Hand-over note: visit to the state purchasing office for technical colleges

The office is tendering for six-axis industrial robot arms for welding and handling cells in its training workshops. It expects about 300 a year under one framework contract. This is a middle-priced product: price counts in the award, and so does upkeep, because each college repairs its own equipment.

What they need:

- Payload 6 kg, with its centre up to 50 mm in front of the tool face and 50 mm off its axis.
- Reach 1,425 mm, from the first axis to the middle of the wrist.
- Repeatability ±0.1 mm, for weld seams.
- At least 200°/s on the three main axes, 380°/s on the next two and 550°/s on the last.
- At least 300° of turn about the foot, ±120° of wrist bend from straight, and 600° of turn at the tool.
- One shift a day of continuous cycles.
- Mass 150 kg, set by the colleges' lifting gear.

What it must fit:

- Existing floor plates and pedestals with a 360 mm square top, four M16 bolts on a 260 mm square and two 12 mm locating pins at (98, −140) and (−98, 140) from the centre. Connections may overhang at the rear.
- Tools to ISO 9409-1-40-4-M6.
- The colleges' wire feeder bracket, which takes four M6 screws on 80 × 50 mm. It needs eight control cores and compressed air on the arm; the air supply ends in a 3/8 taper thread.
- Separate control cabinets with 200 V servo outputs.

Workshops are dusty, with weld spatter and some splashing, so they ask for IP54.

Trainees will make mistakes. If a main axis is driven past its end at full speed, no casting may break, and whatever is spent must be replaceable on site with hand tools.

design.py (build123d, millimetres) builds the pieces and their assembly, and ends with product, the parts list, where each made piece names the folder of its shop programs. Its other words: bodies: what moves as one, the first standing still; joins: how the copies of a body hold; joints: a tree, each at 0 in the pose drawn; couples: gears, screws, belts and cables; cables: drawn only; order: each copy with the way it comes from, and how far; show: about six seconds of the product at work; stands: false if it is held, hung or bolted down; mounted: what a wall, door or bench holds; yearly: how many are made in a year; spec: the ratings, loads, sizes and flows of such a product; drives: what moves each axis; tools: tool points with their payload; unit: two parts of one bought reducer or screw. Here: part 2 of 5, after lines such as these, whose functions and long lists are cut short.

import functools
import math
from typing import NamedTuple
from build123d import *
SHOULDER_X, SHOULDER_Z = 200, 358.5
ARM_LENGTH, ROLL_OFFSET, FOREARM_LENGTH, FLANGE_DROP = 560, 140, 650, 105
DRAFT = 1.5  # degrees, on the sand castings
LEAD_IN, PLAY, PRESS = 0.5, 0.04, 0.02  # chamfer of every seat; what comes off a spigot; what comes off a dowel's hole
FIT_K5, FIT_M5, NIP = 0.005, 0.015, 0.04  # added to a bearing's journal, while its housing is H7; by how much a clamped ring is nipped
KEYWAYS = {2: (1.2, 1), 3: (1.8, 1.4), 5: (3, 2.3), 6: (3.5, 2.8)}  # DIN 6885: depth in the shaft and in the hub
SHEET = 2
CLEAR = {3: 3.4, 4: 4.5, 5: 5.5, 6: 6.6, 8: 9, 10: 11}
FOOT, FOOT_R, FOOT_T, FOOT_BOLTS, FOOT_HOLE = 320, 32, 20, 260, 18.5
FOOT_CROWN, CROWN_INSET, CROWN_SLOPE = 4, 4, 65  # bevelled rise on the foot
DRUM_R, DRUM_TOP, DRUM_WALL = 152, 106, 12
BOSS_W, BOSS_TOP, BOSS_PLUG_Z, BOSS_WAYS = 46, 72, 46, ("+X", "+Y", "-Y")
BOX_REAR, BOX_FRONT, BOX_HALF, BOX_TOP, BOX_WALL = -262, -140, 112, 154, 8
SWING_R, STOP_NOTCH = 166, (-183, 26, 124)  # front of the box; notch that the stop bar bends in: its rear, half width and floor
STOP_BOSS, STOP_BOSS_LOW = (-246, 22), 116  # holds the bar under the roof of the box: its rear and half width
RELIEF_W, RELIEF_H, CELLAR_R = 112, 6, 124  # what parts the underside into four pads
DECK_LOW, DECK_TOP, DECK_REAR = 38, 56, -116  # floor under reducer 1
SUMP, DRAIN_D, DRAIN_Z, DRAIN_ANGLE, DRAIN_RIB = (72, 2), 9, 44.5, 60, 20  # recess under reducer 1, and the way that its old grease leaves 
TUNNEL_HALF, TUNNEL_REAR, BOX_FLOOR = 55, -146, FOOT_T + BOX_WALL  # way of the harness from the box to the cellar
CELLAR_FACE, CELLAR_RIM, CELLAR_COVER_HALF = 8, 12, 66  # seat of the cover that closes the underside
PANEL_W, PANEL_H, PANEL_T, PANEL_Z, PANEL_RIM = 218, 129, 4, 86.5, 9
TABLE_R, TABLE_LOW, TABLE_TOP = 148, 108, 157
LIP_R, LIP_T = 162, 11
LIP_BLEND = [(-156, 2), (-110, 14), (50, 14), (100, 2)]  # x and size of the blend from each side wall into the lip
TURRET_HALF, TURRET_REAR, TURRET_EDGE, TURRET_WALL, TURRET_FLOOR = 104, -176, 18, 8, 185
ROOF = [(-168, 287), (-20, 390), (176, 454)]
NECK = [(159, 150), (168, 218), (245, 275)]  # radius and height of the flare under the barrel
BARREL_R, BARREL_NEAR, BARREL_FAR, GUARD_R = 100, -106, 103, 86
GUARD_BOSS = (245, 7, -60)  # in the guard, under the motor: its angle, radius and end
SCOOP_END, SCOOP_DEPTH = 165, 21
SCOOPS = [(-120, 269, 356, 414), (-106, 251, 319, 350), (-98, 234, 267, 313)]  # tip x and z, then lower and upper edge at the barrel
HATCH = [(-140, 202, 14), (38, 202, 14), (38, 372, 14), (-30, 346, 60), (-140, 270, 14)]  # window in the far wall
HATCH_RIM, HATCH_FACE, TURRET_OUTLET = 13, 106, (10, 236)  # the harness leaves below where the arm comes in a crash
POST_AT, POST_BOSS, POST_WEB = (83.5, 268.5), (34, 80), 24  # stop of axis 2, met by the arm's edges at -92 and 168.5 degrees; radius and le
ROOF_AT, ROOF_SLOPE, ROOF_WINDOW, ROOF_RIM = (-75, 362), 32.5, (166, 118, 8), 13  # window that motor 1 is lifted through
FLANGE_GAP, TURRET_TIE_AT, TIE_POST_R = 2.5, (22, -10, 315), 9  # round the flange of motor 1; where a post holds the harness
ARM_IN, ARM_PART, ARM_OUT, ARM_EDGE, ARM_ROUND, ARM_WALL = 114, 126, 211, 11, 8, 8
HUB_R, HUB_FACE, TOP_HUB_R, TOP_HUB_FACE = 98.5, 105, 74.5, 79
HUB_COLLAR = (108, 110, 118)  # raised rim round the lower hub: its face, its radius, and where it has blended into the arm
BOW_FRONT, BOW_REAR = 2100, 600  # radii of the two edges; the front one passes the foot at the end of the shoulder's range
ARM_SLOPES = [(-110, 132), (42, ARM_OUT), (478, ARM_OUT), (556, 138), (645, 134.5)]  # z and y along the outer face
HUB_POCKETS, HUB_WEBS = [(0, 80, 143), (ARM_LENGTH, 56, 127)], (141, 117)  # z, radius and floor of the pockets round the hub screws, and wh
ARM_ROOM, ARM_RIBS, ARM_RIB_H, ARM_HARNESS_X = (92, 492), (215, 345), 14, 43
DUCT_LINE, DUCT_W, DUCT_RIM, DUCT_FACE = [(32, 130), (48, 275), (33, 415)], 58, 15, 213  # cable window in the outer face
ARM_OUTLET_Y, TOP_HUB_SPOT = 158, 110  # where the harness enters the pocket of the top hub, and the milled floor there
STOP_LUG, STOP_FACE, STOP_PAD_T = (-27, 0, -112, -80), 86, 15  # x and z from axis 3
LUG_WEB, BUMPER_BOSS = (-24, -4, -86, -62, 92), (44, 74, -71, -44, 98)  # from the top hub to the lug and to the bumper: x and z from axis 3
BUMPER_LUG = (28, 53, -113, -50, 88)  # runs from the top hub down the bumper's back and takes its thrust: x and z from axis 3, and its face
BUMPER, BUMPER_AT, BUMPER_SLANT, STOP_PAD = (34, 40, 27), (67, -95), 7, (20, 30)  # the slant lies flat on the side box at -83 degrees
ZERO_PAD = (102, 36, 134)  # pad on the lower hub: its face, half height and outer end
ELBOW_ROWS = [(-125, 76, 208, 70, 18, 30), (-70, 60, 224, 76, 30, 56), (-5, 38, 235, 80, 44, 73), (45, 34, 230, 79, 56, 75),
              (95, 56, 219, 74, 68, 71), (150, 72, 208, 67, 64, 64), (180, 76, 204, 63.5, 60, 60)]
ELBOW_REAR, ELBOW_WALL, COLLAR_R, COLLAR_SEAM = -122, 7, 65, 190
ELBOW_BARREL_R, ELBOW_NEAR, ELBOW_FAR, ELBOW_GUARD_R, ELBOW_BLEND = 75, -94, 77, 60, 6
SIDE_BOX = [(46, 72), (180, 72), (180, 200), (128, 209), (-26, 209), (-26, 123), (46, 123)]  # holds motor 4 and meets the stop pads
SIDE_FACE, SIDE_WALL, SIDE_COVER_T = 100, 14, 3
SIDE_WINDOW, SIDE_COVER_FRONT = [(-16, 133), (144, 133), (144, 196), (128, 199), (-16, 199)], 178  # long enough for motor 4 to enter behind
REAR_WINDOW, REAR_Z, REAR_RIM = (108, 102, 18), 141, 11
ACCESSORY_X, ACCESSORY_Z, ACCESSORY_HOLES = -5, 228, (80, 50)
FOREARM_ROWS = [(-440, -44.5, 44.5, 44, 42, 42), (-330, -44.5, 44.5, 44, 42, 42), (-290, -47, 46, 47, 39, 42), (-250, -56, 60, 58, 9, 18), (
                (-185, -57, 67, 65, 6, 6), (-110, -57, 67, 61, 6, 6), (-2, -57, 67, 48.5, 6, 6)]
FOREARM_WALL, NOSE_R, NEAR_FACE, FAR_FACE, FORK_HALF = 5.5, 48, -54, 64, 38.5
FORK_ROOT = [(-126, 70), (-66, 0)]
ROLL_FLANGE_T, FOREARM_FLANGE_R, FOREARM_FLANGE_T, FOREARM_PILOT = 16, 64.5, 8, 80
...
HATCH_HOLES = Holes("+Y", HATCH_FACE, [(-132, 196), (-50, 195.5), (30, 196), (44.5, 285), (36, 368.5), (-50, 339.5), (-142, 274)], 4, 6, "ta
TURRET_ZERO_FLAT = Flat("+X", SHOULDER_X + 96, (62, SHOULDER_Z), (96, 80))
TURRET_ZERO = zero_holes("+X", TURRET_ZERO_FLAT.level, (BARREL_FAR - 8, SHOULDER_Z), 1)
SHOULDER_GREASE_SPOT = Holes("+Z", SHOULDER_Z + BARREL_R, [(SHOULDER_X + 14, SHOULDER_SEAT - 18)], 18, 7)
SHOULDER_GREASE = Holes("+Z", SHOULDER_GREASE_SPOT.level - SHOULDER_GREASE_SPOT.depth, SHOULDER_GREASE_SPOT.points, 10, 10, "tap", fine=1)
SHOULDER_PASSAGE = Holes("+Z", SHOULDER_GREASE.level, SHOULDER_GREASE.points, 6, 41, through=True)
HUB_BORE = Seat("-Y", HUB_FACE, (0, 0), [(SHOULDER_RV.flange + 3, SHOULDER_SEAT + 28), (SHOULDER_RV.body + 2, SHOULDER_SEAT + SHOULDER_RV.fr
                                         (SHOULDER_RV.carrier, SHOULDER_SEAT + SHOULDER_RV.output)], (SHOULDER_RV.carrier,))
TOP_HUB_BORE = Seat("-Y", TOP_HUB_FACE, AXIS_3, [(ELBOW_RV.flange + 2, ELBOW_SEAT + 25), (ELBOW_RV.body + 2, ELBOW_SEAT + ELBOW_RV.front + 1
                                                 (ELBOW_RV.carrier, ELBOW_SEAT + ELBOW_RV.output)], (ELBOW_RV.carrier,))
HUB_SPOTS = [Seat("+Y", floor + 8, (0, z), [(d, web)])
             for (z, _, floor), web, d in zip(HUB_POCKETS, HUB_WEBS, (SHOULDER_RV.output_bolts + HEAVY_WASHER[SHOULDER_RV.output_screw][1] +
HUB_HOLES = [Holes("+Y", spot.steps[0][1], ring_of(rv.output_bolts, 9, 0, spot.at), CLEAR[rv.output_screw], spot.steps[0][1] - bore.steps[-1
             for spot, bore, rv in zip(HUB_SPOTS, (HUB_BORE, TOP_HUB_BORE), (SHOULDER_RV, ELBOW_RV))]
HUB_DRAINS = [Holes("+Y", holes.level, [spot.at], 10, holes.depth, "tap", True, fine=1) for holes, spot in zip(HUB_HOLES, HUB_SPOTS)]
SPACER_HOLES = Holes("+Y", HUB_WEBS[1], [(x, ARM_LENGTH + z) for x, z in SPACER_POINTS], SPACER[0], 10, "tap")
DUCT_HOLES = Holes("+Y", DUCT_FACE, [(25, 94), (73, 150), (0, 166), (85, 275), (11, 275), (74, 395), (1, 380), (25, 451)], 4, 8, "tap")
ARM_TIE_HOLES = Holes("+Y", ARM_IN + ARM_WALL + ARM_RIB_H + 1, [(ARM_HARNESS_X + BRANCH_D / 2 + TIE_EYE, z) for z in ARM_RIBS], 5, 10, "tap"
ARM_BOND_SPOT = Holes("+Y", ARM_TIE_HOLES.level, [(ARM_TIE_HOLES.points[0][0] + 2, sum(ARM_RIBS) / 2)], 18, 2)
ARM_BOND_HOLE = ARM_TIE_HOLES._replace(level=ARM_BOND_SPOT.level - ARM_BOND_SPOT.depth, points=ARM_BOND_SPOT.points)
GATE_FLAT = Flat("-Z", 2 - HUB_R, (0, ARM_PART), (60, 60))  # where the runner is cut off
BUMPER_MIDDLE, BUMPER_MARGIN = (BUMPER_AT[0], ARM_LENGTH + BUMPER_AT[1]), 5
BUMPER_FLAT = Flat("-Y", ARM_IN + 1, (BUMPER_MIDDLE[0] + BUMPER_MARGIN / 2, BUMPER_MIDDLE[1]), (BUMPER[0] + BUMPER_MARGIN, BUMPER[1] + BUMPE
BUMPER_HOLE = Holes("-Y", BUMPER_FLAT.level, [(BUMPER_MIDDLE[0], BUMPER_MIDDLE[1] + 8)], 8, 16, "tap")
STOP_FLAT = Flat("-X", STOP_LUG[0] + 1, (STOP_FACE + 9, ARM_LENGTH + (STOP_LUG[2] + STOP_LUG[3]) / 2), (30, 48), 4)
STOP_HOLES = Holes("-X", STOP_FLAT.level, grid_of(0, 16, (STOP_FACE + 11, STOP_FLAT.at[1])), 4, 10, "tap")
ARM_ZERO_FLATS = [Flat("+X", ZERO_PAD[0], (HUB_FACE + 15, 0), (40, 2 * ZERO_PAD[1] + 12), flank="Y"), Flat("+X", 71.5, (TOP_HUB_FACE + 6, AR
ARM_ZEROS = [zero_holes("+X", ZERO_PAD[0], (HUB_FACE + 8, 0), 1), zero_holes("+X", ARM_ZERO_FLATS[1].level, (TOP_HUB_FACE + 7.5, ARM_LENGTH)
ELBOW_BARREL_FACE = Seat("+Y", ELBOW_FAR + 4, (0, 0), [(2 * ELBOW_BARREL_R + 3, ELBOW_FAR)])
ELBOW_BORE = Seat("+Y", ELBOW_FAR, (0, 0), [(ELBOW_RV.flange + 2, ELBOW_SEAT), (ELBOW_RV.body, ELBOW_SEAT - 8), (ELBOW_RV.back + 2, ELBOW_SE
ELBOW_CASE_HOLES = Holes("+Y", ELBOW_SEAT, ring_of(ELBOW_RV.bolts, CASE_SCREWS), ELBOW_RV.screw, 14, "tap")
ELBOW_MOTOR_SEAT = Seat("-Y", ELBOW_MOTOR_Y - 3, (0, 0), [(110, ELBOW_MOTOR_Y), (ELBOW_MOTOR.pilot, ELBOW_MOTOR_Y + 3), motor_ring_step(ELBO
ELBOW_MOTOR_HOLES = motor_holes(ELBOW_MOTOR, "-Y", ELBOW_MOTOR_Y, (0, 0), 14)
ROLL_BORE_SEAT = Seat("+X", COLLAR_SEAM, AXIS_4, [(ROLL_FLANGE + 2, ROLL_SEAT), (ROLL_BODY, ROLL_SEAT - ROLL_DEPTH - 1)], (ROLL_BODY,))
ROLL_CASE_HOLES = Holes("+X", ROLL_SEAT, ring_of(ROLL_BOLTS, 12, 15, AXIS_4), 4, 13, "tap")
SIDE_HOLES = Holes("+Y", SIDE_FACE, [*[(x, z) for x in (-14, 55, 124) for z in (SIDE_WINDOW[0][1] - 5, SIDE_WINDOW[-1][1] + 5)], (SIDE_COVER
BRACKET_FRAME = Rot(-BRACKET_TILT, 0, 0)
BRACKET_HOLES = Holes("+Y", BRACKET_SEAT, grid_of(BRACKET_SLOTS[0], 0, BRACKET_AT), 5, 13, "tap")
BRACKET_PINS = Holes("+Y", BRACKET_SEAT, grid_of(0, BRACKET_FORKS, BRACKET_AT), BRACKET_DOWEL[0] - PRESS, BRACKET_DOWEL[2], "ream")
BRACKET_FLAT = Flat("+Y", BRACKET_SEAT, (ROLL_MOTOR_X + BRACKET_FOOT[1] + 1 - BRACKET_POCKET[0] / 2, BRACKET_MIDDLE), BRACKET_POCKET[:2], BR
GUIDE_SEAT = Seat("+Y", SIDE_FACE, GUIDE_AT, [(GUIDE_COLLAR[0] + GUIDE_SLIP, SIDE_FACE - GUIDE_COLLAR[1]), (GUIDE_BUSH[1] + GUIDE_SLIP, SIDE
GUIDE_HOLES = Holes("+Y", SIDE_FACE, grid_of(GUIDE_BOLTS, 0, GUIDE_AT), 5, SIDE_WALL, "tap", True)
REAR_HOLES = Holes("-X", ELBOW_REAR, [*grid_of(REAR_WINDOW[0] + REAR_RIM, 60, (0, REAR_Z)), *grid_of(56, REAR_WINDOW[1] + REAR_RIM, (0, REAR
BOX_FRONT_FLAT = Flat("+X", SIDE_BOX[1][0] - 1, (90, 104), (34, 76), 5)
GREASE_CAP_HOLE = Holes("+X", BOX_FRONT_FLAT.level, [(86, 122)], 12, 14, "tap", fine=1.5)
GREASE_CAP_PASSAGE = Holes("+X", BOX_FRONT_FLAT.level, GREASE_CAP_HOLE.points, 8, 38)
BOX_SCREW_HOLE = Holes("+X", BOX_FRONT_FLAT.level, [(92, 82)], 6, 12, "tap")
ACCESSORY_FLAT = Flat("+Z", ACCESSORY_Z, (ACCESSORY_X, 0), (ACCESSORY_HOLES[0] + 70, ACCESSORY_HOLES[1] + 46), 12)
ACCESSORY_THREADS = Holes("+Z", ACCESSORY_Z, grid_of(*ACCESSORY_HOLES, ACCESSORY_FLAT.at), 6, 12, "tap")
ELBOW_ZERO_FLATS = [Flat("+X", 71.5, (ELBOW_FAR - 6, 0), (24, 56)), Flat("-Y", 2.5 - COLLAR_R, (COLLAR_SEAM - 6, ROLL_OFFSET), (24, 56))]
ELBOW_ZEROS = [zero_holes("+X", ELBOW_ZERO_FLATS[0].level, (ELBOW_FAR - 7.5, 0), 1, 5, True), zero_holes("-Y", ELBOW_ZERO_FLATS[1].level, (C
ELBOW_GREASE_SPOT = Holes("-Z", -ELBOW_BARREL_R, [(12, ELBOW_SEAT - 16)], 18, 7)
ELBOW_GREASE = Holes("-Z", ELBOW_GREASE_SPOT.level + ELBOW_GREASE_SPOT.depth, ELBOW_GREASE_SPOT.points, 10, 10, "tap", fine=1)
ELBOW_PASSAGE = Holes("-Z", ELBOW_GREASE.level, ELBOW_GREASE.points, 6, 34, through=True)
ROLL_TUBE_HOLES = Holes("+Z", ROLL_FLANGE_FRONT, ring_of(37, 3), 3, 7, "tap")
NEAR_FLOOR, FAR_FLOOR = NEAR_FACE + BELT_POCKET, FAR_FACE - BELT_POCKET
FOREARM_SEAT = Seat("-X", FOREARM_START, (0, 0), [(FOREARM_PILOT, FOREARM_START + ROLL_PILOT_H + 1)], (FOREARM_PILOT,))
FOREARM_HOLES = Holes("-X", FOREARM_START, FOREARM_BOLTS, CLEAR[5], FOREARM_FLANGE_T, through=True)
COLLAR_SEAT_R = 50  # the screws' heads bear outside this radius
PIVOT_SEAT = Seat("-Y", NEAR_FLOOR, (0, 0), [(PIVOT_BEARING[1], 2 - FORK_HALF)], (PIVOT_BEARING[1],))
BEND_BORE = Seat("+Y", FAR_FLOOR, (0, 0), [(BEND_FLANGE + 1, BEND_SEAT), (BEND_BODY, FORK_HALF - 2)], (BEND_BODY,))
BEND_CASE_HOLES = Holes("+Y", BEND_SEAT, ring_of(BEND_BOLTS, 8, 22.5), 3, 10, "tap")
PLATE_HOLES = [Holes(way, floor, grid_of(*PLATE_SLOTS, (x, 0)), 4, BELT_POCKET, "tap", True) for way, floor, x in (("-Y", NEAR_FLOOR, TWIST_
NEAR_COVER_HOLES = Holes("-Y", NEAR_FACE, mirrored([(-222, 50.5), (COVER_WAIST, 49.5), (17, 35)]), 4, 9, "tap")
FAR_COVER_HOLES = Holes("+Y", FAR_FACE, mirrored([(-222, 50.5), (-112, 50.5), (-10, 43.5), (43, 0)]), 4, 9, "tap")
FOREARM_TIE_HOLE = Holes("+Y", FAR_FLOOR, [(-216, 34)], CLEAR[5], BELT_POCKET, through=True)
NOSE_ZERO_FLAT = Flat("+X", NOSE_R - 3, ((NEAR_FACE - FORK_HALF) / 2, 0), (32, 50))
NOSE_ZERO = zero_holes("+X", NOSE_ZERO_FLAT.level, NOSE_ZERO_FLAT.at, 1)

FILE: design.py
BEND_OUTPUT_Y, BEND_WEB = BEND_SEAT - BEND_OUT_Z, 8
WRIST_FAR_SEAT = Seat("+Y", WRIST_HALF, (0, 0), [(BEND_OUTPUT, BEND_OUTPUT_Y)], (BEND_OUTPUT,))
WRIST_FAR_HOLES = Holes("+Y", BEND_OUTPUT_Y, ring_of(BEND_OUTPUT_BOLTS, 6), CLEAR[4], BEND_WEB, through=True)
BEND_WEB_SCREWS = WRIST_FAR_HOLES._replace(way="-Y", level=BEND_OUTPUT_Y - BEND_WEB)
WRIST_NEAR_SEAT = Seat("-Y", -WRIST_HALF, (0, 0), [(BEVEL_PILOT, BEND_OUTPUT_Y - BEND_WEB)], (BEVEL_PILOT,))
WRIST_FOOT_SEAT = Seat("-Z", WRIST_FOOT, (0, 0), [(SPLINE_D, WRIST_FOOT + 9), (BEVEL_FLANGE + 1, -WRIST_HALF), (BEVEL_PILOT, 0)], (SPLINE_D, BEVEL_PILOT))
WRIST_HUB_HOLES = [Holes(way, -WRIST_HALF, ring_of(BEVEL_BOLTS, 4, 45), 3, 8, "tap") for way in ("-Y", "-Z")]
CORNER_BOLTS = ring_of(SQUARE_BOLTS, 4, 45)
WRIST_CORNER_HOLES = Holes("-Z", WRIST_FOOT, CORNER_BOLTS, 5, 14.5, "tap")
WRIST_ZERO = zero_holes("+X", WRIST_DEEP, (-15, 0), 1)
WRIST_GREASE = Holes("+Z", WRIST_TOP, [(0, 0)], 10, 10, "tap", fine=1)  # feeds the mitre gears
WRIST_PASSAGE = Holes("+Z", WRIST_TOP, WRIST_GREASE.points, 6, WRIST_TOP - BEVEL_PILOT / 2, through=True)
BEVEL_HOLES = Holes("+Z", BEVEL_END, ring_of(BEVEL_BOLTS, 4, 45), CLEAR[3], BEVEL_END - WRIST_HALF, through=True, sink=(6.5, 3.5))
FLANGE_BEARING_TOP = FLANGE_BEARING_Z + FLANGE_BEARING[2]
CARRIER_TOP_SEAT = Seat("+Z", WRIST_FOOT, (0, 0), [(SPLINE_D, SPLINE_Z), (CUP_D + 3, FLANGE_TOP + 3)], (SPLINE_D,))
CARRIER_END = FLANGE_BEARING_TOP + FLANGE_SHIM[1] - NIP
CARRIER_LOW_SEAT = Seat("-Z", CARRIER_END, (0, 0), [(FLANGE_BEARING[1] - 6, FLANGE_TOP + 3)])
SPLINE_HOLES = Holes("+Z", SPLINE_Z, ring_of(SPLINE_BOLTS, 12), 3, 7, "tap")
CARRIER_HOLES = Holes("+Z", WRIST_FOOT, CORNER_BOLTS, CLEAR[5], WRIST_FOOT - CARRIER_LOW, through=True)
HOUSING_END = FLANGE_PROUD - FLANGE_DROP
HOUSING_TOP_SEAT = Seat("+Z", CARRIER_LOW, (0, 0), [(FLANGE_BEARING[1], FLANGE_BEARING_Z), (FLANGE_BEARING[1] - 5, HOUSING_END)], (FLANGE_BEARING[1],))
HOUSING_SEAL_SEAT = Seat("-Z", HOUSING_END, (0, 0), [(FLANGE_SEAL[1], HOUSING_END + FLANGE_SEAL[2] + 0.5)], (FLANGE_SEAL[1],))
HOUSING_HOLES = Holes("+Z", CARRIER_LOW, CORNER_BOLTS, CLEAR[5], CARRIER_LOW - HOUSING_LIP, through=True)
TOOL_THREADS = Holes("-Z", -FLANGE_DROP, ring_of(FLANGE_BOLTS, 4, 45), 6, 13, "tap")
TOOL_PINS = Holes("-Z", -FLANGE_DROP, ring_of(FLANGE_BOLTS, 2, 90), 6, 10, "ream")
CUP_Z = SPLINE_Z - CUP_DEPTH
CUP_PILOT = Seat("+Z", CUP_Z, (0, 0), [(CUP_BORE, CUP_Z - 3)], (CUP_BORE,))
CUP_HOLES = Holes("+Z", CUP_Z, ring_of(CUP_BOLTS, 6), 5, 7.8, "tap")
NUT_THREAD = Holes("+Z", FLANGE_TOP, [(0, 0)], FLANGE_BEARING[0], FLANGE_TOP - FLANGE_BEARING_TOP, "tap", True, fine=1)
NUT_FLATS = [Flat(way, int(way[0] + "1") * FLANGE_NUT[1] / 2, (0, FLANGE_TOP - NUT_THREAD.depth / 2), (30, NUT_THREAD.depth + 12), 1.5) for way in ("+X", "-X")]
FLANGE_MARK, HOUSING_MARK = (-FLANGE_DROP, 1 - FLANGE_RECESS / 2, -FLANGE_D / 2 - 1), (HOUSING_END, 1 - FLANGE_SEAL[1] / 2, -OUTPUT_R - 1)  # face, and from x to x
CIRCLIP, CIRCLIP_GROOVE = 0.8, 7.6

CENTRE_GEAR_HOLES = Holes("+Z", CENTRE_GEAR.width, ring_of(SWIVEL_INPUT_BOLTS, 6), CLEAR[5], CENTRE_GEAR.width, through=True, sink=(10, 5.5))
PINION_THREAD = Holes("+X", PINION_HUB[0] / 2, [(0, PINION_HUB[1] / 2)], PINION_HUB[2], (PINION_HUB[0] - SWIVEL_PINION.bore) / 2, "tap", True)
HOLLOW_PULLEY_HOLES = Holes("-Z", HOLLOW_PULLEY_RECESS[1], ring_of(ROLL_INPUT_BOLTS, 6), CLEAR[3], ROLL_PULLEY.face - HOLLOW_PULLEY_RECESS[1], through=True)
BRACKET_BORE = Seat("-Z", 0, (0, 0), [(ROLL_MOTOR.pilot, BRACKET_T)], (ROLL_MOTOR.pilot,))
BRACKET_MOTOR_HOLES = motor_holes(ROLL_MOTOR, "-Z", 0, (0, 0), BRACKET_T, True)
BUMPER_BORE = Holes("+Z", BUMPER[2], [(0, BUMPER_HOLE.points[0][1] - BUMPER_MIDDLE[1])], 12, BUMPER[2], through=True, sink=(17, 22))  # the side box passes over the screw's head
BUMPER_WEB, WASHER_T = BUMPER[2] - BUMPER_BORE.sink[1], 1.6
STOP_PAD_HOLES = Holes("+Z", STOP_PAD_T, grid_of(0, 16), CLEAR[4], STOP_PAD_T, through=True, sink=(8, 12))  # the heads lie below the pad's stroke
SHAFT_END_HOLE = Holes("+Z", BEVEL_SHAFT[1], [(0, 0)], 4, 8.5, "tap")
PLATE_THREADS = motor_holes(SMALL_MOTOR, "+Z", PLATE_T, (0, 0), PLATE_T, True)
SOCKET_THREADS = [Holes("-Z", 0, grid_of(PLUG_SCREWS, size[1], at), 4, PANEL_T, "tap", True) for size, at in ((POWER_PLUG, POWER_AT), (SIGNAL_PLUG, SIGNAL_AT))]
USER_THREADS = Holes("-Z", 0, grid_of(0, USER_SCREWS, USER_AT), 3, PANEL_T, "tap", True)
REAR_USER_HOLES = Holes("-Z", 0, grid_of(0, USER_SCREWS, REAR_USER), CLEAR[3], SHEET, through=True)
ROLL_TUBE_SCREWS = Holes("+Z", ROLL_TUBE_T, ROLL_TUBE_HOLES.points, CLEAR[3], ROLL_TUBE_T, through=True)
REAR_BOLTS = [(y, z - REAR_Z) for y, z in REAR_HOLES.points]


# ---- The castings: outside, the room inside, and the machined piece
@functools.cache
def base_outside():
    with BuildPart() as base:
        parting = Plane.XY.offset(FOOT_T)
        with BuildSketch(parting):
            RectangleRounded(FOOT, FOOT, FOOT_R)
        extrude(amount=-FOOT_T, taper=DRAFT)
        with BuildSketch(parting):
            RectangleRounded(FOOT - 2 * CROWN_INSET, FOOT - 2 * CROWN_INSET, FOOT_R - CROWN_INSET)
        extrude(amount=FOOT_CROWN, taper=CROWN_SLOPE)
        with BuildSketch(parting) as box:  # connector box
            with Locations(((BOX_REAR + BOX_FRONT) / 2 - 1.5, 0)):
                RectangleRounded(BOX_FRONT - BOX_REAR + 8, 2 * BOX_HALF + 4, 8)
        extrude(amount=BOX_TOP - FOOT_T, taper=DRAFT)
        extrude(box.sketch, amount=-1.5, taper=DRAFT)
        fillet(base.edges().group_by(Axis.Z)[-1], 3)
        add(turned([(0, DRUM_TOP), (SWING_R, DRUM_TOP), (SWING_R + lean(60), DRUM_TOP + 60), (0, DRUM_TOP + 60)]), mode=Mode.SUBTRACT)
        with BuildSketch(parting):  # shoulders between box and drum
            add(rounded_outline([(BOX_FRONT - 20, -BOX_HALF + 12, 0), (-90, -BOX_HALF + 8, 0), (-90, BOX_HALF - 8, 0), (BOX_FRONT - 20, BOX_HALF - 12, 0)]))
        extrude(amount=DRUM_TOP - FOOT_T, taper=DRAFT)
        rear, half, floor = STOP_NOTCH
        with BuildSketch(Plane.XY.offset(floor)):  # notch of the stop bar
            with Locations((rear + half, 0)):
                RectangleRounded(2 * half, 2 * half, 6)
        extrude(amount=BOX_TOP - floor + 1, taper=-DRAFT, mode=Mode.SUBTRACT)
        with BuildSketch(Plane.XZ):  # drum
            with BuildLine():
                foot = DRUM_R + lean(DRUM_TOP - FOOT_T - 9)
                Polyline((foot, FOOT_T + 9), (DRUM_R, DRUM_TOP), (0, DRUM_TOP), (0, FOOT_T), (FOOT / 2 - 0.5, FOOT_T))
                RadiusArc((FOOT / 2 - 0.5, FOOT_T), (foot, FOOT_T + 9), 12)
            make_face()
        revolve(axis=Axis.Z)
        half, low, high = BOSS_W / 2, lean(FOOT_T), lean(BOSS_TOP - FOOT_T)
        with BuildPart(mode=Mode.PRIVATE) as boss:
            with BuildSketch(Plane.YZ.offset(DRUM_R - 10)):
                add(rounded_outline([(low - half, 0, 0), (half - low, 0, 0), (half, FOOT_T, 0), (half - high, BOSS_TOP, 20), (high - half, BOSS_TOP, 20), (-half, FOOT_T, 0)]))
            extrude(amount=24)
            with BuildSketch(Plane.XZ):
                Polygon((0, 0), (FOOT / 2 + 3 - low, 0), (FOOT / 2 + 3, FOOT_T), (FOOT / 2 + 3 - high, BOSS_TOP + 1), (0, BOSS_TOP + 1), align=None)
            extrude(amount=BOSS_W, both=True, mode=Mode.INTERSECT)
        add([Rot(0, 0, angle) * boss.part for angle in (0, 90, -90)])
    return base.part


@functools.cache
def base_well():
    """The open top of the drum, where reducer 1 stands."""
    with BuildPart() as well:
        with BuildSketch(Plane.XY.offset(DRUM_TOP + 1)) as mouth:
            Circle(DRUM_R - DRUM_WALL)
            split(bisect_by=Plane.YZ.offset(DECK_REAR))
            fillet(mouth.vertices(), 30)
        extrude(amount=DECK_TOP - DRUM_TOP - 1, taper=DRAFT)
        fillet(well.edges().group_by(Axis.Z)[0], 6)
    return well.part


@functools.cache
def base_room():
    """The cellar under the deck, the inside of the connector box, and the tunnel between them."""
    rear, front, roof = BOX_REAR + 14, -SWING_R - BOX_WALL - 1, BOX_TOP - BOX_WALL
    with BuildPart() as cellar:
        with Locations((0, 0, -1)):
            Cylinder(CELLAR_R, DECK_LOW + 1, align=(Align.CENTER, Align.CENTER, Align.MIN))
        fillet(cellar.edges().group_by(Axis.Z)[-1], 8)
        with BuildSketch(Plane(DRAIN_FRAME * facing("+X", TUBE_D / 2 + 1, DECK_DRAIN.points[0]).location)):  # rib round the grease passage
            Circle(DRAIN_RIB / 2)
        extrude(amount=CELLAR_R, mode=Mode.SUBTRACT)
    with BuildPart() as room:
        with BuildSketch(side_plane()):
            add(rounded_outline([(rear, BOX_FLOOR, 5), (BOX_FRONT - 9, BOX_FLOOR, 5), (BOX_FRONT - 9, DRUM_TOP - 10, 5), (front, DRUM_TOP - 10, 5), (front, roof, 5), (rear, roof, 5)]))
        extrude(amount=BOX_HALF - BOX_WALL - 2, both=True)
        fillet([e for face in room.faces().filter_by(Axis.Y) for e in face.edges()], 4)
        with BuildSketch(Plane.XY.offset(STOP_BOSS_LOW)):  # boss of the stop bar, and the wall round its notch
            side = [(*STOP_BOSS, 3), (STOP_NOTCH[0] - BOX_WALL, STOP_BOSS[1], 5), (STOP_NOTCH[0] - BOX_WALL, STOP_NOTCH[1] + BOX_WALL, 6), (front + 1, STOP_NOTCH[1] + BOX_WALL, 0)]
            add(rounded_outline([*[(x, -y, r) for x, y, r in side], *side[::-1]]))
        extrude(amount=BOX_TOP - STOP_BOSS_LOW, mode=Mode.SUBTRACT)
        with BuildSketch(facing("+X", BOX_REAR - 8, (0, PANEL_Z))):
            RectangleRounded(PANEL_W - 26, PANEL_H - 2 * PANEL_RIM, 6)
        extrude(amount=24)
        with BuildSketch(side_plane()):
            add(rounded_outline([(-90, -1, 0), (-90, DECK_LOW - 1, 0), (DECK_REAR - 12, 54, 12), (BOX_FRONT - 12, 72, 0), (TUNNEL_REAR - 14, 72, 0), (TUNNEL_REAR - 14, BOX_FLOOR + 2, 0),
                                 (TUNNEL_REAR, BOX_FLOOR - 12, 8), (TUNNEL_REAR, -1, 0)]))
        extrude(amount=TUNNEL_HALF, both=True)
        add(cellar.part)
    return room.part


def base_relief():
    with BuildPart() as relief:
        with BuildSketch(Plane.YZ):
            add(rounded_outline([(-RELIEF_W / 2 - 4, -1, 0), (RELIEF_W / 2 + 4, -1, 0), (RELIEF_W / 2 - 6, RELIEF_H, 6), (6 - RELIEF_W / 2, RELIEF_H, 6)]))
        add(Rot(0, 0, 90) * extrude(amount=FOOT / 2 + 8, both=True))
    return relief.part


def cellar_outline(radius, rear):
    """A circle round the cellar, drawn out in straight lines over the tunnel."""
    reach = math.hypot(rear, CELLAR_COVER_HALF)
    touch = polar(radius, math.degrees(math.atan2(CELLAR_COVER_HALF, rear) - math.acos(radius / reach)))
    with BuildSketch() as outline:
        with BuildLine():
            ThreePointArc((touch[0], -touch[1]), (radius, 0), touch)
            Polyline(touch, (rear, CELLAR_COVER_HALF), (rear, -CELLAR_COVER_HALF), (touch[0], -touch[1]))
        make_face()
        fillet(outline.vertices().group_by(Axis.X)[0], 12)
    return outline.sketch.face()


def cellar_seat():
    return cellar_outline(CELLAR_R + CELLAR_RIM + 1, TUNNEL_REAR - 2 * CELLAR_RIM)


def make_base():
    with BuildPart() as base:
        add(base_outside())
        add([base_well(), base_room(), base_relief()], mode=Mode.SUBTRACT)
        extrude(cellar_seat(), CELLAR_FACE, dir=(0, 0, 1), mode=Mode.SUBTRACT)
        machine(PANEL_FLAT, *BOSS_FLATS, BASE_ZERO_FLAT, DECK_SEAT, DECK_SPOTS, FOOT_SPOTS, STOP_SLOT, BASE_BOND_SPOT)
        machine(FOOT_HOLES, FOOT_PIN_HOLE, FOOT_PIN_SLOT, DECK_HOLES, CELLAR_HOLES, TRUNK_TIE_HOLE, BASE_BOND_HOLE, *BOSS_HOLES, PANEL_HOLES, EARTH_HOLE, BASE_ZERO, STOP_SLOT_HOLES, SUMP_HOLE)
        machine(DECK_DRAIN, DECK_PASSAGE, frame=DRAIN_FRAME)
        for frame in WELL_DRAIN_FRAMES:
            machine(WELL_DRAIN_HOLE, frame=frame)
    return base.part


def make_swivel_table():
    with BuildPart() as table:
        with Locations((0, 0, TABLE_LOW)):
            Cylinder(TABLE_R, TABLE_TOP - TABLE_LOW, align=(Align.CENTER, Align.CENTER, Align.MIN))
        machine(TABLE_SEAT, TABLE_SEAL_SEAT, TABLE_MOTOR_SEAT, TABLE_ZERO_FLAT)
        machine(TABLE_MOTOR_HOLES, TABLE_CASE_HOLES, TABLE_HOLES, TABLE_PINS, TABLE_ZERO, TABLE_GREASE, TABLE_PASSAGE, DOG_HOLE)
    return table.part

def turret_block(inset=0):
    """The side outline of the turret, drawn out to both walls, with the neck turned away under the barrel."""
    low, half = TABLE_TOP - 20, TURRET_HALF - inset
    with BuildPart() as block:
        with BuildSketch(side_plane()) as outline:
            with BuildLine():
                Polyline(ROOF[2], (SHOULDER_X + 30, SHOULDER_Z + 50), (SHOULDER_X + 50, SHOULDER_Z - 30), (SHOULDER_X + 50, low), (TURRET_REAR - 3, low), ROOF[0])
                ThreePointArc(*ROOF)
            make_face()
            fillet(outline.vertices().sort_by_distance(ROOF[0])[0], 38)
            if inset:
                offset(amount=-inset)
        extrude(amount=half, taper=DRAFT, both=True)
        with BuildSketch(Plane.XZ.rotated((0, 0, -70))):
            with BuildLine():
                flare = [(r - inset * (1 - k / 8), z + inset * k * 0.35) for k, (r, z) in enumerate(NECK)]
                ThreePointArc(*flare)
                Polyline(flare[2], (320, flare[2][1] + 15), (320, low - 5), (flare[0][0], low - 5), flare[0])
            make_face()
        revolve(axis=Axis.Z, revolution_arc=140, mode=Mode.SUBTRACT)
        split(bisect_by=Plane.XY.offset(NECK[0][1] + 2))
        rims = between(block.edges(), "Y", half - 0.1, half + 0.1) + between(block.edges(), "Y", -half - 0.1, 0.1 - half)
        fillet([e for e in rims if e.center().Z > TABLE_TOP and e.center().X < SHOULDER_X - 10], TURRET_EDGE - inset)
    return block.part


def barrel(at, radius, near, far, edge):
    """A joint's barrel across Y, drafted 1.2 degrees from the middle plane, with a round edge at its mouth."""
    slope = math.tan(math.radians(1.2))
    with BuildPart() as part:
        add(turned([(0, near), (radius + near * slope, near), (radius, 0), (radius - far * slope, far), (0, far)], Plane((at[0], 0, at[1]), (0, 0, -1), (0, 1, 0))))
        fillet(part.edges().group_by(Axis.Y)[0], edge)
    return part.part


def turret_lip():
    with BuildPart() as lip:
        with BuildSketch(Plane.XY.offset(TABLE_TOP)) as plan:
            with BuildLine():
                rear, side = TURRET_REAR - 6, polar(LIP_R, 112)
                ThreePointArc((side[0], -side[1]), (LIP_R, 0), side)
                Polyline(side, (rear + 4, TURRET_HALF), (rear, 0), (rear + 4, -TURRET_HALF), (side[0], -side[1]))
            make_face()
            fillet([v for v in plan.vertices() if v.X < TURRET_REAR and abs(v.Y) > 50], 24)
        extrude(amount=2 * LIP_T)
        with BuildSketch(Plane.YZ):
            reach, top = LIP_R + 5, TABLE_TOP + LIP_T
            Polygon((-reach, TABLE_TOP - 1), (reach, TABLE_TOP - 1), (reach, top), (0, top + 8), (-reach, top), align=None)
        extrude(amount=250, both=True, mode=Mode.INTERSECT)
    return lip.part


def lip_blends():
    """The hollow blends from the side walls into the lip."""
    y, z = TURRET_HALF - 0.3, TABLE_TOP + LIP_T + 2
    with BuildPart() as blends:
        for x, size in LIP_BLEND:
            with BuildSketch(Plane.YZ.offset(x)):
                with BuildLine():
                    Polyline((y, z + size), (y - 4, z + size), (y - 4, z - 3), (y + size, z - 3), (y + size, z))
                    RadiusArc((y + size, z), (y, z + size), 1.2 * size)
                make_face()
        loft(ruled=True)
        mirror(about=Plane.XZ)
    return blends.part


def roof_window(rim=0):
    with BuildSketch() as outline:
        RectangleRounded(ROOF_WINDOW[0] + 2 * rim, ROOF_WINDOW[1] + 2 * rim, ROOF_WINDOW[2] + rim)
    return outline.sketch.face()


@functools.cache
def turret_outside(stock=0):
    wall = -TURRET_HALF
    with BuildPart() as turret:
        add(turret_block())
        split(bisect_by=Plane.XY.offset(TABLE_TOP))
        for x, z, low, high in SCOOPS:
            with BuildSketch(Plane.YZ.offset(x)):
                add(rounded_outline([(wall - 3, z - 4, 0), (wall + 0.5, z - 1.5, 1), (wall + 0.5, z + 3, 1), (wall - 3, z + 4, 0)]))
            with BuildSketch(Plane.YZ.offset(SCOOP_END)):
                add(rounded_outline([(wall - 3, low - 3, 0), (wall + SCOOP_DEPTH, low + 0.55 * (high - low), 7), (wall + SCOOP_DEPTH, high - 3, 5), (wall - 3, high, 0)]))
            loft(ruled=True, mode=Mode.SUBTRACT)
        add([turret_lip(), lip_blends()])
        add(barrel(AXIS_2, BARREL_R, BARREL_NEAR, BARREL_FAR + stock, 4))
        with BuildSketch(side_plane(TURRET_HALF - 6)):  # raised rim of the hatch, and the seat of the stop post
            add(grown(rounded_outline(HATCH), HATCH_RIM + 1))
            with Locations(POST_AT):
                Circle(POST_BOSS[0])
        extrude(amount=TURRET_HALF - 6 - HATCH_FACE - stock, taper=DRAFT)
        extrude(ROOF_LAND * roof_window(ROOF_RIM + 1), amount=-20)  # land of the roof cover
    return turret.part


@functools.cache
def turret_room():
    """Inside of the turret and of the guard, with the openings to the table, the hatch, the roof and motor 2."""
    inner, guard_floor = TURRET_WALL - TURRET_HALF, SHOULDER_MOTOR_Y - 3
    half = LARGE_MOTOR.frame / 2 + FLANGE_GAP
    with BuildPart() as room:
        add(turret_block(TURRET_WALL))
        split(bisect_by=Plane.XY.offset(TURRET_FLOOR))
        with BuildSketch(Plane.YZ.offset(SCOOPS[0][0] - 15)):  # the wall follows the scoops inward
            Polygon((inner - 9, 215), (inner - 1, 225), (inner - 1, 275), (inner - 9, 285), align=None)
        with BuildSketch(Plane.YZ.offset(SCOOP_END)):
            Polygon((inner - 9, 250), (inner + SCOOP_DEPTH, 285), (inner + SCOOP_DEPTH, 420), (inner - 9, 440), align=None)
        loft(ruled=True, mode=Mode.SUBTRACT)
        add(turned([(0, -120), (GUARD_R + 9, -120), (GUARD_R + 9, 120), (0, 120)], facing("+Y", 0, AXIS_2)), mode=Mode.SUBTRACT)
        with BuildSketch(Plane.XY.offset(TABLE_TOP - 1)):
            side = [(SWIVEL_MOTOR_X - half, half, 10), (SWIVEL_MOTOR_X, half, 10), (-70, 84, 20), (70, 84, 30), (112, 30, 40)]
            add(rounded_outline([*[(x, -y, r) for x, y, r in side], *side[::-1]]))
        extrude(amount=TURRET_FLOOR - TABLE_TOP + 3)
        with BuildSketch(side_plane(HATCH_FACE + 1)):
            add(rounded_outline(HATCH))
        extrude(amount=24)
        extrude(ROOF_LAND * Pos(0, 0, 0.1) * roof_window(), 40, dir=(0, 0, -1))
        with BuildSketch(facing("+X", SHOULDER_X - GUARD_R - 20, (SHOULDER_MOTOR_Y - BUNG_BACK, SHOULDER_Z))):
            Circle(BUNG_HOLE / 2)
        extrude(amount=30)
        with BuildSketch(side_plane(TURRET_TIE_HOLE.level)):  # post of the cable tie
            with Locations(*TURRET_TIE_HOLE.points):
                Circle(TIE_POST_R)
        extrude(amount=TURRET_HALF, taper=-DRAFT, mode=Mode.SUBTRACT)
        with BuildSketch(side_plane(HATCH_FACE - POST_BOSS[1])):  # boss of the stop post, and its web
            with Locations(POST_AT):
                Circle(POST_BOSS[0])
            SlotArc(Edge.make_line(POST_AT, AXIS_2), POST_WEB)
        extrude(amount=-POST_BOSS[1], taper=-DRAFT, mode=Mode.SUBTRACT)
        with BuildPart() as guard:
            add(turned([(0, BARREL_NEAR - 1), (GUARD_R, BARREL_NEAR - 1), (GUARD_R, guard_floor), (0, guard_floor)], facing("+Y", 0, AXIS_2)))
            fillet(guard.edges().group_by(Axis.Y)[-1], 5)
            angle, radius, end = GUARD_BOSS
            with BuildSketch(side_plane(end)):
                with Locations(*ring_of(2 * GUARD_R, 1, angle, AXIS_2)):
                    Circle(radius)
            extrude(amount=end - guard_floor - 1, mode=Mode.SUBTRACT)
    return room.part


def make_turret():
    with BuildPart() as turret:
        add(turret_outside())
        add(turret_room(), mode=Mode.SUBTRACT)
        machine(BARREL_FACE, SHOULDER_BORE, SHOULDER_MOTOR_SEAT, TURRET_ZERO_FLAT, SHOULDER_GREASE_SPOT, LIP_FLAT)
        machine(TURRET_HOLES, TURRET_PIN_HOLE, TURRET_PIN_SLOT, POST_SEAT, POST_THREAD, SHOULDER_CASE_HOLES, SHOULDER_MOTOR_HOLES, HATCH_HOLES, TURRET_ZERO, SHOULDER_GREASE, SHOULDER_PASSAGE)
        machine(TURRET_TIE_HOLE)
        machine(ROOF_HOLES, frame=ROOF_LAND)
    return turret.part


def arm_outline(inset=0):
    """Both hubs, joined by a convex arc in front and a concave arc behind."""
    def touches(radius, side):
        a, b = radius + side * HUB_R, radius + side * TOP_HUB_R
        z = (a * a - b * b + ARM_LENGTH ** 2) / (2 * ARM_LENGTH)
        centre, hubs = Vector(-math.sqrt(a * a - z * z), z), (Vector(0, 0), Vector(0, ARM_LENGTH))
        return [centre + (hub - centre).normalized() * (radius + side * inset) for hub in hubs]

    front, rear = touches(BOW_FRONT, -1), touches(BOW_REAR, 1)
    with BuildSketch() as outline:
        with BuildLine():
            RadiusArc(*front, inset - BOW_FRONT)
            ThreePointArc(front[1], (0, ARM_LENGTH + TOP_HUB_R - inset), rear[1])
            RadiusArc(*rear, -BOW_REAR - inset)
            ThreePointArc(rear[0], (0, inset - HUB_R), front[0])
        make_face()
    return outline.sketch


def duct_outline(rim=0):
    """The cable window in the arm's outer face, which follows its bow."""
    with BuildSketch() as outline:
        with BuildLine(mode=Mode.PRIVATE) as line:
            ThreePointArc(*DUCT_LINE)
        SlotArc(line.edge(), DUCT_W + 2 * rim)
    face = outline.sketch.face()
    return face if face.normal_at().Z > 0 else -face


def hub_collar():
    """The raised rim round the lower hub, which blends into the arm's inner face and ends at its edges."""
    face, rim, reach = HUB_COLLAR
    with BuildPart() as bounds:
        with BuildSketch(side_plane(ARM_PART - 1)):
            add(arm_outline(1.2))
        extrude(amount=ARM_PART - face, taper=DRAFT)
        fillet(bounds.edges().group_by(Axis.Y)[0], ARM_EDGE)
    with BuildPart() as collar:
        with BuildSketch():
            add(rounded_outline([(HUB_R - 9, face, 0), (rim, face, 4), (reach - 4, ARM_IN - 0.5, 8), (reach + 4, ARM_IN + 1, 0), (reach + 4, ARM_PART - 2, 0), (HUB_R - 9, ARM_PART - 2, 0)]))
        revolve(axis=Axis.Y)
        add(bounds.part, mode=Mode.INTERSECT)
    return collar.part


@functools.cache
def arm_outside(stock=0):
    with BuildPart() as arm:
        with BuildSketch(side_plane(ARM_PART - 30)):
            add(arm_outline(-lean(30)))
        extrude(amount=ARM_PART - ARM_OUT - 35, taper=DRAFT)
        with BuildSketch(Plane.YZ):
            add(rounded_outline([(60, ARM_SLOPES[0][0], 0), *[(y, z, 60 if 0 < z < 600 else 0) for z, y in ARM_SLOPES], (60, ARM_SLOPES[-1][0], 0)]))
        extrude(amount=200, both=True, mode=Mode.INTERSECT)
        fillet([e for e in between(arm.edges(), "Y", ARM_PART, ARM_OUT + 1) if e.geom_type != GeomType.LINE], ARM_ROUND)
        split(bisect_by=side_plane(ARM_PART), keep=Keep.BOTTOM)
        with BuildPart() as inner:
            with BuildSketch(side_plane(ARM_PART)):
                add(arm_outline())
            extrude(amount=ARM_PART - ARM_IN, taper=DRAFT)
            fillet(inner.edges().group_by(Axis.Y)[0], ARM_EDGE)
        for z, radius, face in ((0, HUB_R, HUB_FACE), (ARM_LENGTH, TOP_HUB_R, TOP_HUB_FACE)):
            high = ARM_PART - 1
            add(turned([(0, face - stock), (radius - 0.6 - (high - face + stock) * 0.02, face - stock), (radius - 0.6, high), (0, high)], Plane((0, 0, z), (0, 0, -1 if z else 1), (0, 1, 0))))
        add(hub_collar())
        with BuildSketch(side_plane(ARM_PART)) as pad:  # pad of the zero plate
            Polygon((70, -ZERO_PAD[1]), (ZERO_PAD[0] + 2, -ZERO_PAD[1]), (ZERO_PAD[0] + 2, ZERO_PAD[1]), (70, ZERO_PAD[1]), align=None)
        extrude(amount=ARM_PART - HUB_FACE - 0.5, taper=DRAFT)
        extrude(pad.sketch, amount=ARM_PART - ZERO_PAD[2], taper=DRAFT)
        x0, x1, z0, z1 = STOP_LUG
        with BuildSketch(side_plane(ARM_PART - 2)):
            with Locations(((x0 + x1) / 2 - 1, ARM_LENGTH + (z0 + z1) / 2)):
                RectangleRounded(x1 - x0 + 2, z1 - z0, 4)
        extrude(amount=ARM_PART - 2 - STOP_FACE, taper=DRAFT)
        for x0, x1, z0, z1, face in (LUG_WEB, BUMPER_BOSS, BUMPER_LUG):
            with BuildSketch(side_plane(ARM_PART - 2)):
                with Locations(((x0 + x1) / 2, ARM_LENGTH + (z0 + z1) / 2)):
                    RectangleRounded(x1 - x0, z1 - z0, 4)
            extrude(amount=ARM_PART - 2 - face, taper=DRAFT)
        with BuildSketch(side_plane(ARM_OUT - 3)):
            add(duct_outline(DUCT_RIM + 1))
        extrude(amount=ARM_OUT - 3 - DUCT_FACE - stock, taper=DRAFT)
        for z, radius, floor in HUB_POCKETS:
            with BuildPart(mode=Mode.SUBTRACT) as pocket:
                add(turned([(0, floor), (radius, floor), (radius + lean(70), floor + 70), (0, floor + 70)], facing("+Y", 0, (0, z))))
                fillet(pocket.edges().group_by(Axis.Y)[0], 8)
    return arm.part


@functools.cache
def arm_room():
    floor, roof, (start, end) = ARM_IN + ARM_WALL, ARM_OUT - ARM_WALL, ARM_ROOM
    with BuildPart() as room:
        with BuildSketch(side_plane(floor)):
            add(arm_outline(ARM_WALL + 1))
        extrude(amount=floor - roof)
        with BuildSketch(Plane.YZ):
            ribs = [corner for z in ARM_RIBS for corner in ((floor + 0.1, z - 4, 4), (floor + ARM_RIB_H, z - 3, 2), (floor + ARM_RIB_H, z + 3, 2), (floor + 0.1, z + 4, 4))]
            add(rounded_outline([(floor + 0.1, start, 6), *ribs, (floor + 0.1, end - 40, 5), (floor + 16, end - 36, 5), (floor + 16, end, 6), (roof - 18, end, 10), (roof - 0.1, end - 20, 20), (roof - 0.1, start, 6)]))
        extrude(amount=200, both=True, mode=Mode.INTERSECT)
        with BuildSketch(side_plane(ARM_TIE_HOLES.level)):  # bosses of the cable ties and the earth wire
            with Locations(*ARM_TIE_HOLES.points, *ARM_BOND_HOLE.points):
                Circle(8)
        extrude(amount=ARM_RIB_H + 2, mode=Mode.SUBTRACT)
        with BuildSketch(side_plane(DUCT_FACE + 1)):
            add(duct_outline())
        extrude(amount=DUCT_FACE - roof + 3)
        with BuildSketch(facing("+Z", end - 6, (0, ARM_OUTLET_Y))):  # outlet into the pocket of the top hub
            Circle(BUNG_HOLE / 2)
        extrude(amount=30)
    return room.part


def make_lower_arm():
    with BuildPart() as arm:
        add(arm_outside())
        add(arm_room(), mode=Mode.SUBTRACT)
        machine(HUB_BORE, TOP_HUB_BORE, *HUB_SPOTS, GATE_FLAT, BUMPER_FLAT, STOP_FLAT, *ARM_ZERO_FLATS)
        machine(*HUB_HOLES, *HUB_DRAINS, SPACER_HOLES, DUCT_HOLES, ARM_TIE_HOLES, ARM_BOND_SPOT, ARM_BOND_HOLE, BUMPER_HOLE, STOP_HOLES, *ARM_ZEROS)
    return arm.part


@functools.cache
def elbow_outside(stock=0):
    with BuildPart() as elbow:
        add(lofted(ELBOW_ROWS, (0, 0, 1), 14))
        add(barrel((0, 0), ELBOW_BARREL_R, ELBOW_NEAR, ELBOW_FAR, 4))
        fillet(creases(elbow.part), ELBOW_BLEND)
        split(bisect_by=Plane.YZ.offset(ELBOW_REAR))
        with BuildSketch(facing("+X", COLLAR_SEAM - 22, AXIS_4)):
            Circle(COLLAR_R)
        extrude(amount=22)
        with BuildSketch(side_plane(-0.5)):
            add(grown(rounded_outline([(x, z, 6) for x, z in SIDE_BOX]), 2))
        extrude(amount=-0.5 - SIDE_FACE - stock, taper=1.2)
        with BuildSketch(facing("+Z", ACCESSORY_Z - 24, ACCESSORY_FLAT.at)):  # pad for added equipment
            RectangleRounded(ACCESSORY_HOLES[0] + 14, ACCESSORY_HOLES[1] + 14, 7)
        extrude(amount=24 + stock / 2)
        with BuildSketch(side_plane()):  # boss beside the guard
            with Locations(polar(ELBOW_BARREL_R + 2, 36)):
                Circle(9)
        extrude(amount=58, taper=DRAFT)
    return elbow.part


def elbow_rear_window(rim=0):
    with BuildSketch() as outline:
        RectangleRounded(REAR_WINDOW[0] + 2 * rim, REAR_WINDOW[1] + 2 * rim, REAR_WINDOW[2] + rim)
    return outline.sketch.face()


def side_window():
    return rounded_outline([(x, z, 3) for x, z in SIDE_WINDOW])


@functools.cache
def elbow_room():
    """Inside of the housing and of the guard, with the openings to the rear, the far side and motor 3."""
    guard_floor, front = ELBOW_MOTOR_Y - 3, ROLL_SEAT - ROLL_DEPTH
    with BuildPart() as room:
        add(lofted(ELBOW_ROWS, (0, 0, 1), 14, ELBOW_WALL))
        with BuildSketch(side_plane(SIDE_FACE - SIDE_WALL)):
            add(rounded_outline([(56, 82, 5), (front + 10, 82, 0), (front + 10, 195, 0), (128, 200, 20), (SIDE_WINDOW[0][0] - 2, 200, 4), (SIDE_WINDOW[0][0] - 2, 132, 4), (56, 132, 5)]))
        extrude(amount=60)
        with BuildSketch(side_plane(100)):
            add(rounded_outline([(ELBOW_REAR + 14, 0, 0), (front, 0, 0), (front, ACCESSORY_Z + 16, 0), (60, ACCESSORY_Z + 16, 0), (52, ACCESSORY_Z - 18, 6), (-62, ACCESSORY_Z - 18, 6),
                                 (-70, ACCESSORY_Z + 16, 0), (ELBOW_REAR + 14, ACCESSORY_Z + 16, 0)]))
        extrude(amount=200, mode=Mode.INTERSECT)
        ring = ELBOW_BARREL_R - 3
        add(turned([(0, -100), (ELBOW_GUARD_R + 8, -100), (ELBOW_GUARD_R + 8, guard_floor - 6), (ring, guard_floor), (ring, 100), (0, 100)], facing("+Y", 0)), mode=Mode.SUBTRACT)
        with BuildSketch(facing("+X", ELBOW_REAR - 1, (0, REAR_Z))):
            add(elbow_rear_window())
        extrude(amount=18)
        with BuildSketch(side_plane(SIDE_FACE + 1)):
            add(side_window())
        extrude(amount=20)
        with BuildSketch(facing("+Z", ELBOW_GUARD_R - 10, (0, ELBOW_MOTOR_Y - BUNG_BACK))):
            Circle(BUNG_HOLE / 2)
        extrude(amount=30)
        with BuildPart() as guard:
            add(turned([(0, ELBOW_NEAR - 1), (ELBOW_GUARD_R, ELBOW_NEAR - 1), (ELBOW_GUARD_R, guard_floor), (0, guard_floor)], facing("+Y", 0)))
            fillet(guard.edges().group_by(Axis.Y)[-1], 4)
    return room.part


def make_elbow_housing():
    with BuildPart() as elbow:
        add(elbow_outside())
        add(elbow_room(), mode=Mode.SUBTRACT)
        machine(ELBOW_BARREL_FACE, ELBOW_BORE, ELBOW_MOTOR_SEAT, ROLL_BORE_SEAT, BOX_FRONT_FLAT, ACCESSORY_FLAT, *ELBOW_ZERO_FLATS, ELBOW_GREASE_SPOT)
        machine(ELBOW_CASE_HOLES, ELBOW_MOTOR_HOLES, ROLL_CASE_HOLES, SIDE_HOLES, REAR_HOLES, GREASE_CAP_HOLE, GREASE_CAP_PASSAGE, BOX_SCREW_HOLE, ACCESSORY_THREADS, *ELBOW_ZEROS, ELBOW_GREASE, ELBOW_PASSAGE)
        machine(GUIDE_SEAT, GUIDE_HOLES)
        machine(BRACKET_FLAT, BRACKET_HOLES, BRACKET_PINS, frame=BRACKET_FRAME)
    return elbow.part


def fork_gap():
    """What the wrist swings in; it opens toward the top and the bottom."""
    (rear, high), (root, _) = FORK_ROOT
    with BuildPart() as gap:
        with BuildSketch(Plane.XY):
            add(rounded_outline([(root, -FORK_HALF, 5), (80, -FORK_HALF, 0), (80, FORK_HALF, 0), (root, FORK_HALF, 5)]))
        with BuildSketch(Plane.XY.offset(high)):
            half = FORK_HALF + lean(high)
            add(rounded_outline([(rear, -half, 14), (80, -half, 0), (80, half, 0), (rear, half, 14)]))
        loft(ruled=True)
        mirror(about=Plane.XY)
    return gap.part


@functools.cache
def forearm_outside():
    """As cast: both sides still carry their stock."""
    near, far, face = FOREARM_ROWS[-1][1], FOREARM_ROWS[-1][2], FOREARM_START + FOREARM_FLANGE_T
    with BuildPart() as nose:
        with BuildSketch(side_plane(near)):
            Circle(NOSE_R)
        extrude(amount=near - far)
        with BuildSketch(Plane.YZ):
            Polygon((near, 0), (near + lean(60), -60), (far - lean(60), -60), (far, 0), (far - lean(60), 60), (near + lean(60), 60), align=None)
        extrude(amount=60, both=True, mode=Mode.INTERSECT)
    with BuildPart() as forearm:
        add(lofted(FOREARM_ROWS, (0, 1, 0), 30))
        add(nose.part)
        add(fork_gap(), mode=Mode.SUBTRACT)
        add(turned([(0, FOREARM_START), (FOREARM_FLANGE_R, FOREARM_START), (FOREARM_FLANGE_R, face), (COLLAR_SEAT_R, face), (COLLAR_SEAT_R, face + 2.5), (42, face + 9), (0, face + 9)], facing("+X", 0)))
    return forearm.part


def belt_pocket(end):
    """The pocket in a side of the forearm, for motor plate and belt; end: its radius round axis 5."""
    with BuildSketch() as outline:
        with BuildLine():
            Polyline((0, end), (POCKET_KNEE, POCKET_HALF), (POCKET_REAR, POCKET_HALF), (POCKET_REAR, -POCKET_HALF), (POCKET_KNEE, -POCKET_HALF), (0, -end))
            ThreePointArc((0, -end), (end, 0), (0, end))
        make_face()
        fillet(outline.vertices().group_by(Axis.X)[0], 6)
    face = outline.sketch.face()
    return face if face.normal_at().Z > 0 else -face


NEAR_POCKET_R, FAR_POCKET_R = PIVOT_BEARING[1] / 2 + 2.5, BEND_FLANGE / 2 + 1


@functools.cache
def forearm_room():
    (rear, high), (root, _) = FORK_ROOT
    with BuildPart() as room:
        add(lofted(FOREARM_ROWS, (0, 1, 0), 30, FOREARM_WALL))
        with BuildSketch(Plane.XY.offset(-80)):  # side walls under the motor plates and the cover screws
            near, far = NEAR_FLOOR + BELT_POCKET, FAR_FLOOR - BELT_POCKET
            Polygon((-450, -60), (-290, -60), (-250, near), (0, near), (0, far), (-250, far), (-290, 60), (-450, 60), align=None)
        extrude(amount=160, mode=Mode.INTERSECT)
        with BuildSketch(side_plane(80)):
            add(rounded_outline([(-460, -high, 0), (rear - 9, -high, 0), (root - 9, 0, 12), (rear - 9, high, 0), (-460, high, 0)]))
        extrude(amount=160, mode=Mode.INTERSECT)
        with BuildSketch(facing("+X", FOREARM_START - 1)):
            Circle(FOREARM_PILOT / 2 - 3)
        extrude(amount=8)
        with BuildSketch(side_plane(FAR_FLOOR + 1)):
            with Locations(((MOTOR_WINDOW[0] + MOTOR_WINDOW[1]) / 2, 0)):
                RectangleRounded(MOTOR_WINDOW[1] - MOTOR_WINDOW[0], 2 * MOTOR_WINDOW[2], 5)
        extrude(amount=FAR_FLOOR - NEAR_FLOOR + 2)
    return room.part

def make_forearm():
    with BuildPart() as forearm:
        add(forearm_outside())
        for face, way, end in ((NEAR_FACE, -1, NEAR_POCKET_R), (FAR_FACE, 1, FAR_POCKET_R)):
            machine(Flat("+Y" if way > 0 else "-Y", face, (-110, 0), (340, 150)))
            with BuildSketch(side_plane(face)):
                add(belt_pocket(end))
            extrude(amount=way * BELT_POCKET, mode=Mode.SUBTRACT)
        add(forearm_room(), mode=Mode.SUBTRACT)
        machine(FOREARM_SEAT, PIVOT_SEAT, BEND_BORE, NOSE_ZERO_FLAT)
        machine(FOREARM_HOLES, BEND_CASE_HOLES, *PLATE_HOLES, NEAR_COVER_HOLES, FAR_COVER_HOLES, FOREARM_TIE_HOLE, NOSE_ZERO)
    return forearm.part


def cover_outline(far):
    """The rim of a forearm cover: the near one ends square, the far one round."""
    if not far:
        half = [(COVER_REAR, COVER_HALF, 19.5), (COVER_WAIST, COVER_HALF, 500), (COVER_FRONT, COVER_NOSE, 21)]
    else:
        half = [(COVER_REAR, COVER_HALF, 19.5), (COVER_WAIST, COVER_HALF, 500), (NOSE_R - 0.5, NOSE_R - 3.5, 47)]
    return rounded_outline([*[(x, -z, r) for x, z, r in half], *half[::-1]])


def cover_outside(far, stock=0):
    """A forearm cover on its joint face, z = 0, with the raised panel upward."""
    with BuildPart() as cover:
        with BuildSketch(Plane.XY.offset(-stock)):
            add(grown(cover_outline(far), lean(stock)) if stock else cover_outline(far))
        extrude(amount=COVER_RIM + stock, taper=DRAFT)
        with BuildSketch(Plane.XY.offset(COVER_RIM)):
            add(grown(cover_outline(far), -COVER_LAND))
        extrude(amount=COVER_HIGH - COVER_RIM, taper=COVER_SLOPE)
        fillet(cover.edges().group_by(Axis.Z)[-1], 1.5)
    return cover.part


def cover_room(far, stock=0):
    with BuildPart() as room:
        with BuildSketch(Plane.XY.offset(-stock)):
            add(grown(cover_outline(far), (stock + 1) * math.tan(math.radians(COVER_SLOPE)) - COVER_LAND - COVER_WALL + 0.5))
        extrude(amount=COVER_HIGH - COVER_WALL + stock, taper=COVER_SLOPE)
        fillet(room.edges().group_by(Axis.Z)[-1], 2)
    return room.part


def cover_holes(far):
    return Holes("-Z", 0, (FAR_COVER_HOLES if far else NEAR_COVER_HOLES).points, CLEAR[4], COVER_RIM, through=True)


def make_near_cover():
    with BuildPart() as cover:
        add(cover_outside(False))
        add(cover_room(False), mode=Mode.SUBTRACT)
        machine(cover_holes(False))
    return cover.part


def make_far_cover():
    with BuildPart() as cover:
        add(cover_outside(True))
        add(cover_room(True), mode=Mode.SUBTRACT)
        machine(cover_holes(True))
    return cover.part


# ---- Turned, milled and hobbed pieces
def tooth_flank(module, teeth):
    """One flank of an involute tooth from root to tip, as radius and angle from the tooth's middle."""
    pitch, pressure = module * teeth / 2, math.radians(20)
    base, root = pitch * math.cos(pressure), pitch - 1.25 * module
    half = (math.pi * module - BACKLASH) / (4 * pitch) + math.tan(pressure) - pressure
    start = max(base, root + 0.2 * module)
    radii = [root, start, (start + pitch + module) / 2, pitch + module]
    rolls = [math.acos(base / max(radius, start)) for radius in radii]
    return [(radius, math.degrees(half - math.tan(roll) + roll)) for radius, roll in zip(radii, rolls)]


def gear_outline(gear):
    """Spur teeth, with one tooth on X."""
    flank, step = tooth_flank(gear.module, gear.teeth), 360 / gear.teeth
    edges = []
    for k in range(gear.teeth):
        rise, fall = ([polar(radius, k * step + side * angle) for radius, angle in flank] for side in (-1, 1))
        edges += [Edge.make_line(*rise[:2]), Edge.make_three_point_arc(*rise[1:]), Edge.make_line(rise[3], fall[3]), Edge.make_three_point_arc(*fall[:0:-1]),
                  Edge.make_line(fall[1], fall[0]), Edge.make_line(fall[0], polar(flank[0][0], (k + 1) * step - flank[0][1]))]
    return Face(Wire(edges))


def make_centre_gear():
    hub_end = GEAR_BEARING_Z + GEAR_BEARING[2] - GEAR_Z
    with BuildPart() as gear:
        extrude(gear_outline(CENTRE_GEAR), amount=CENTRE_GEAR.width)
        add(turned(stepped(-GEAR_PILOT[1], [(GEAR_PILOT[0] - PLAY, 1), (GEAR_BEARING[0] + 5, GEAR_BEARING_Z - GEAR_Z), (GEAR_BEARING[0] + FIT_M5, hub_end)])))
        Cylinder(CENTRE_GEAR.bore / 2, 3 * hub_end, mode=Mode.SUBTRACT)
        machine(CENTRE_GEAR_HOLES)
    return gear.part


def key_top(shaft, key):
    return shaft / 2 - KEYWAYS[key][0] + key


def keyway(shaft, key, start, end):
    """The room of a key in a hub."""
    with BuildPart() as slot:
        with Locations((0, 0, start)):
            Box(shaft / 2 + KEYWAYS[key][1], key, end - start, align=(Align.MIN, Align.CENTER, Align.MIN))
    return slot.part


def key_outline(width, length, middle, level=0):
    """A key with round ends that lies along Z, on a plane that looks toward +X."""
    with BuildSketch(facing("+X", level, (0, middle))) as outline:
        SlotOverall(length, width, rotation=90)
    return outline.sketch


def make_swivel_pinion():
    """Its hub faces the motor."""
    hub, length, _ = PINION_HUB
    with BuildPart() as gear:
        with BuildSketch(Plane.XY.offset(length)):
            add(gear_outline(SWIVEL_PINION))
        extrude(amount=SWIVEL_PINION.width)
        add(turned(stepped(0, [(hub, length + 1)])))
        machine(Seat("-Z", 0, (0, 0), [(SWIVEL_PINION.bore, length + SWIVEL_PINION.width)], (SWIVEL_PINION.bore,)), PINION_THREAD)
        add(keyway(LARGE_MOTOR.shaft, LARGE_MOTOR.key, -1, LARGE_MOTOR.shaft_length), mode=Mode.SUBTRACT)
    return gear.part
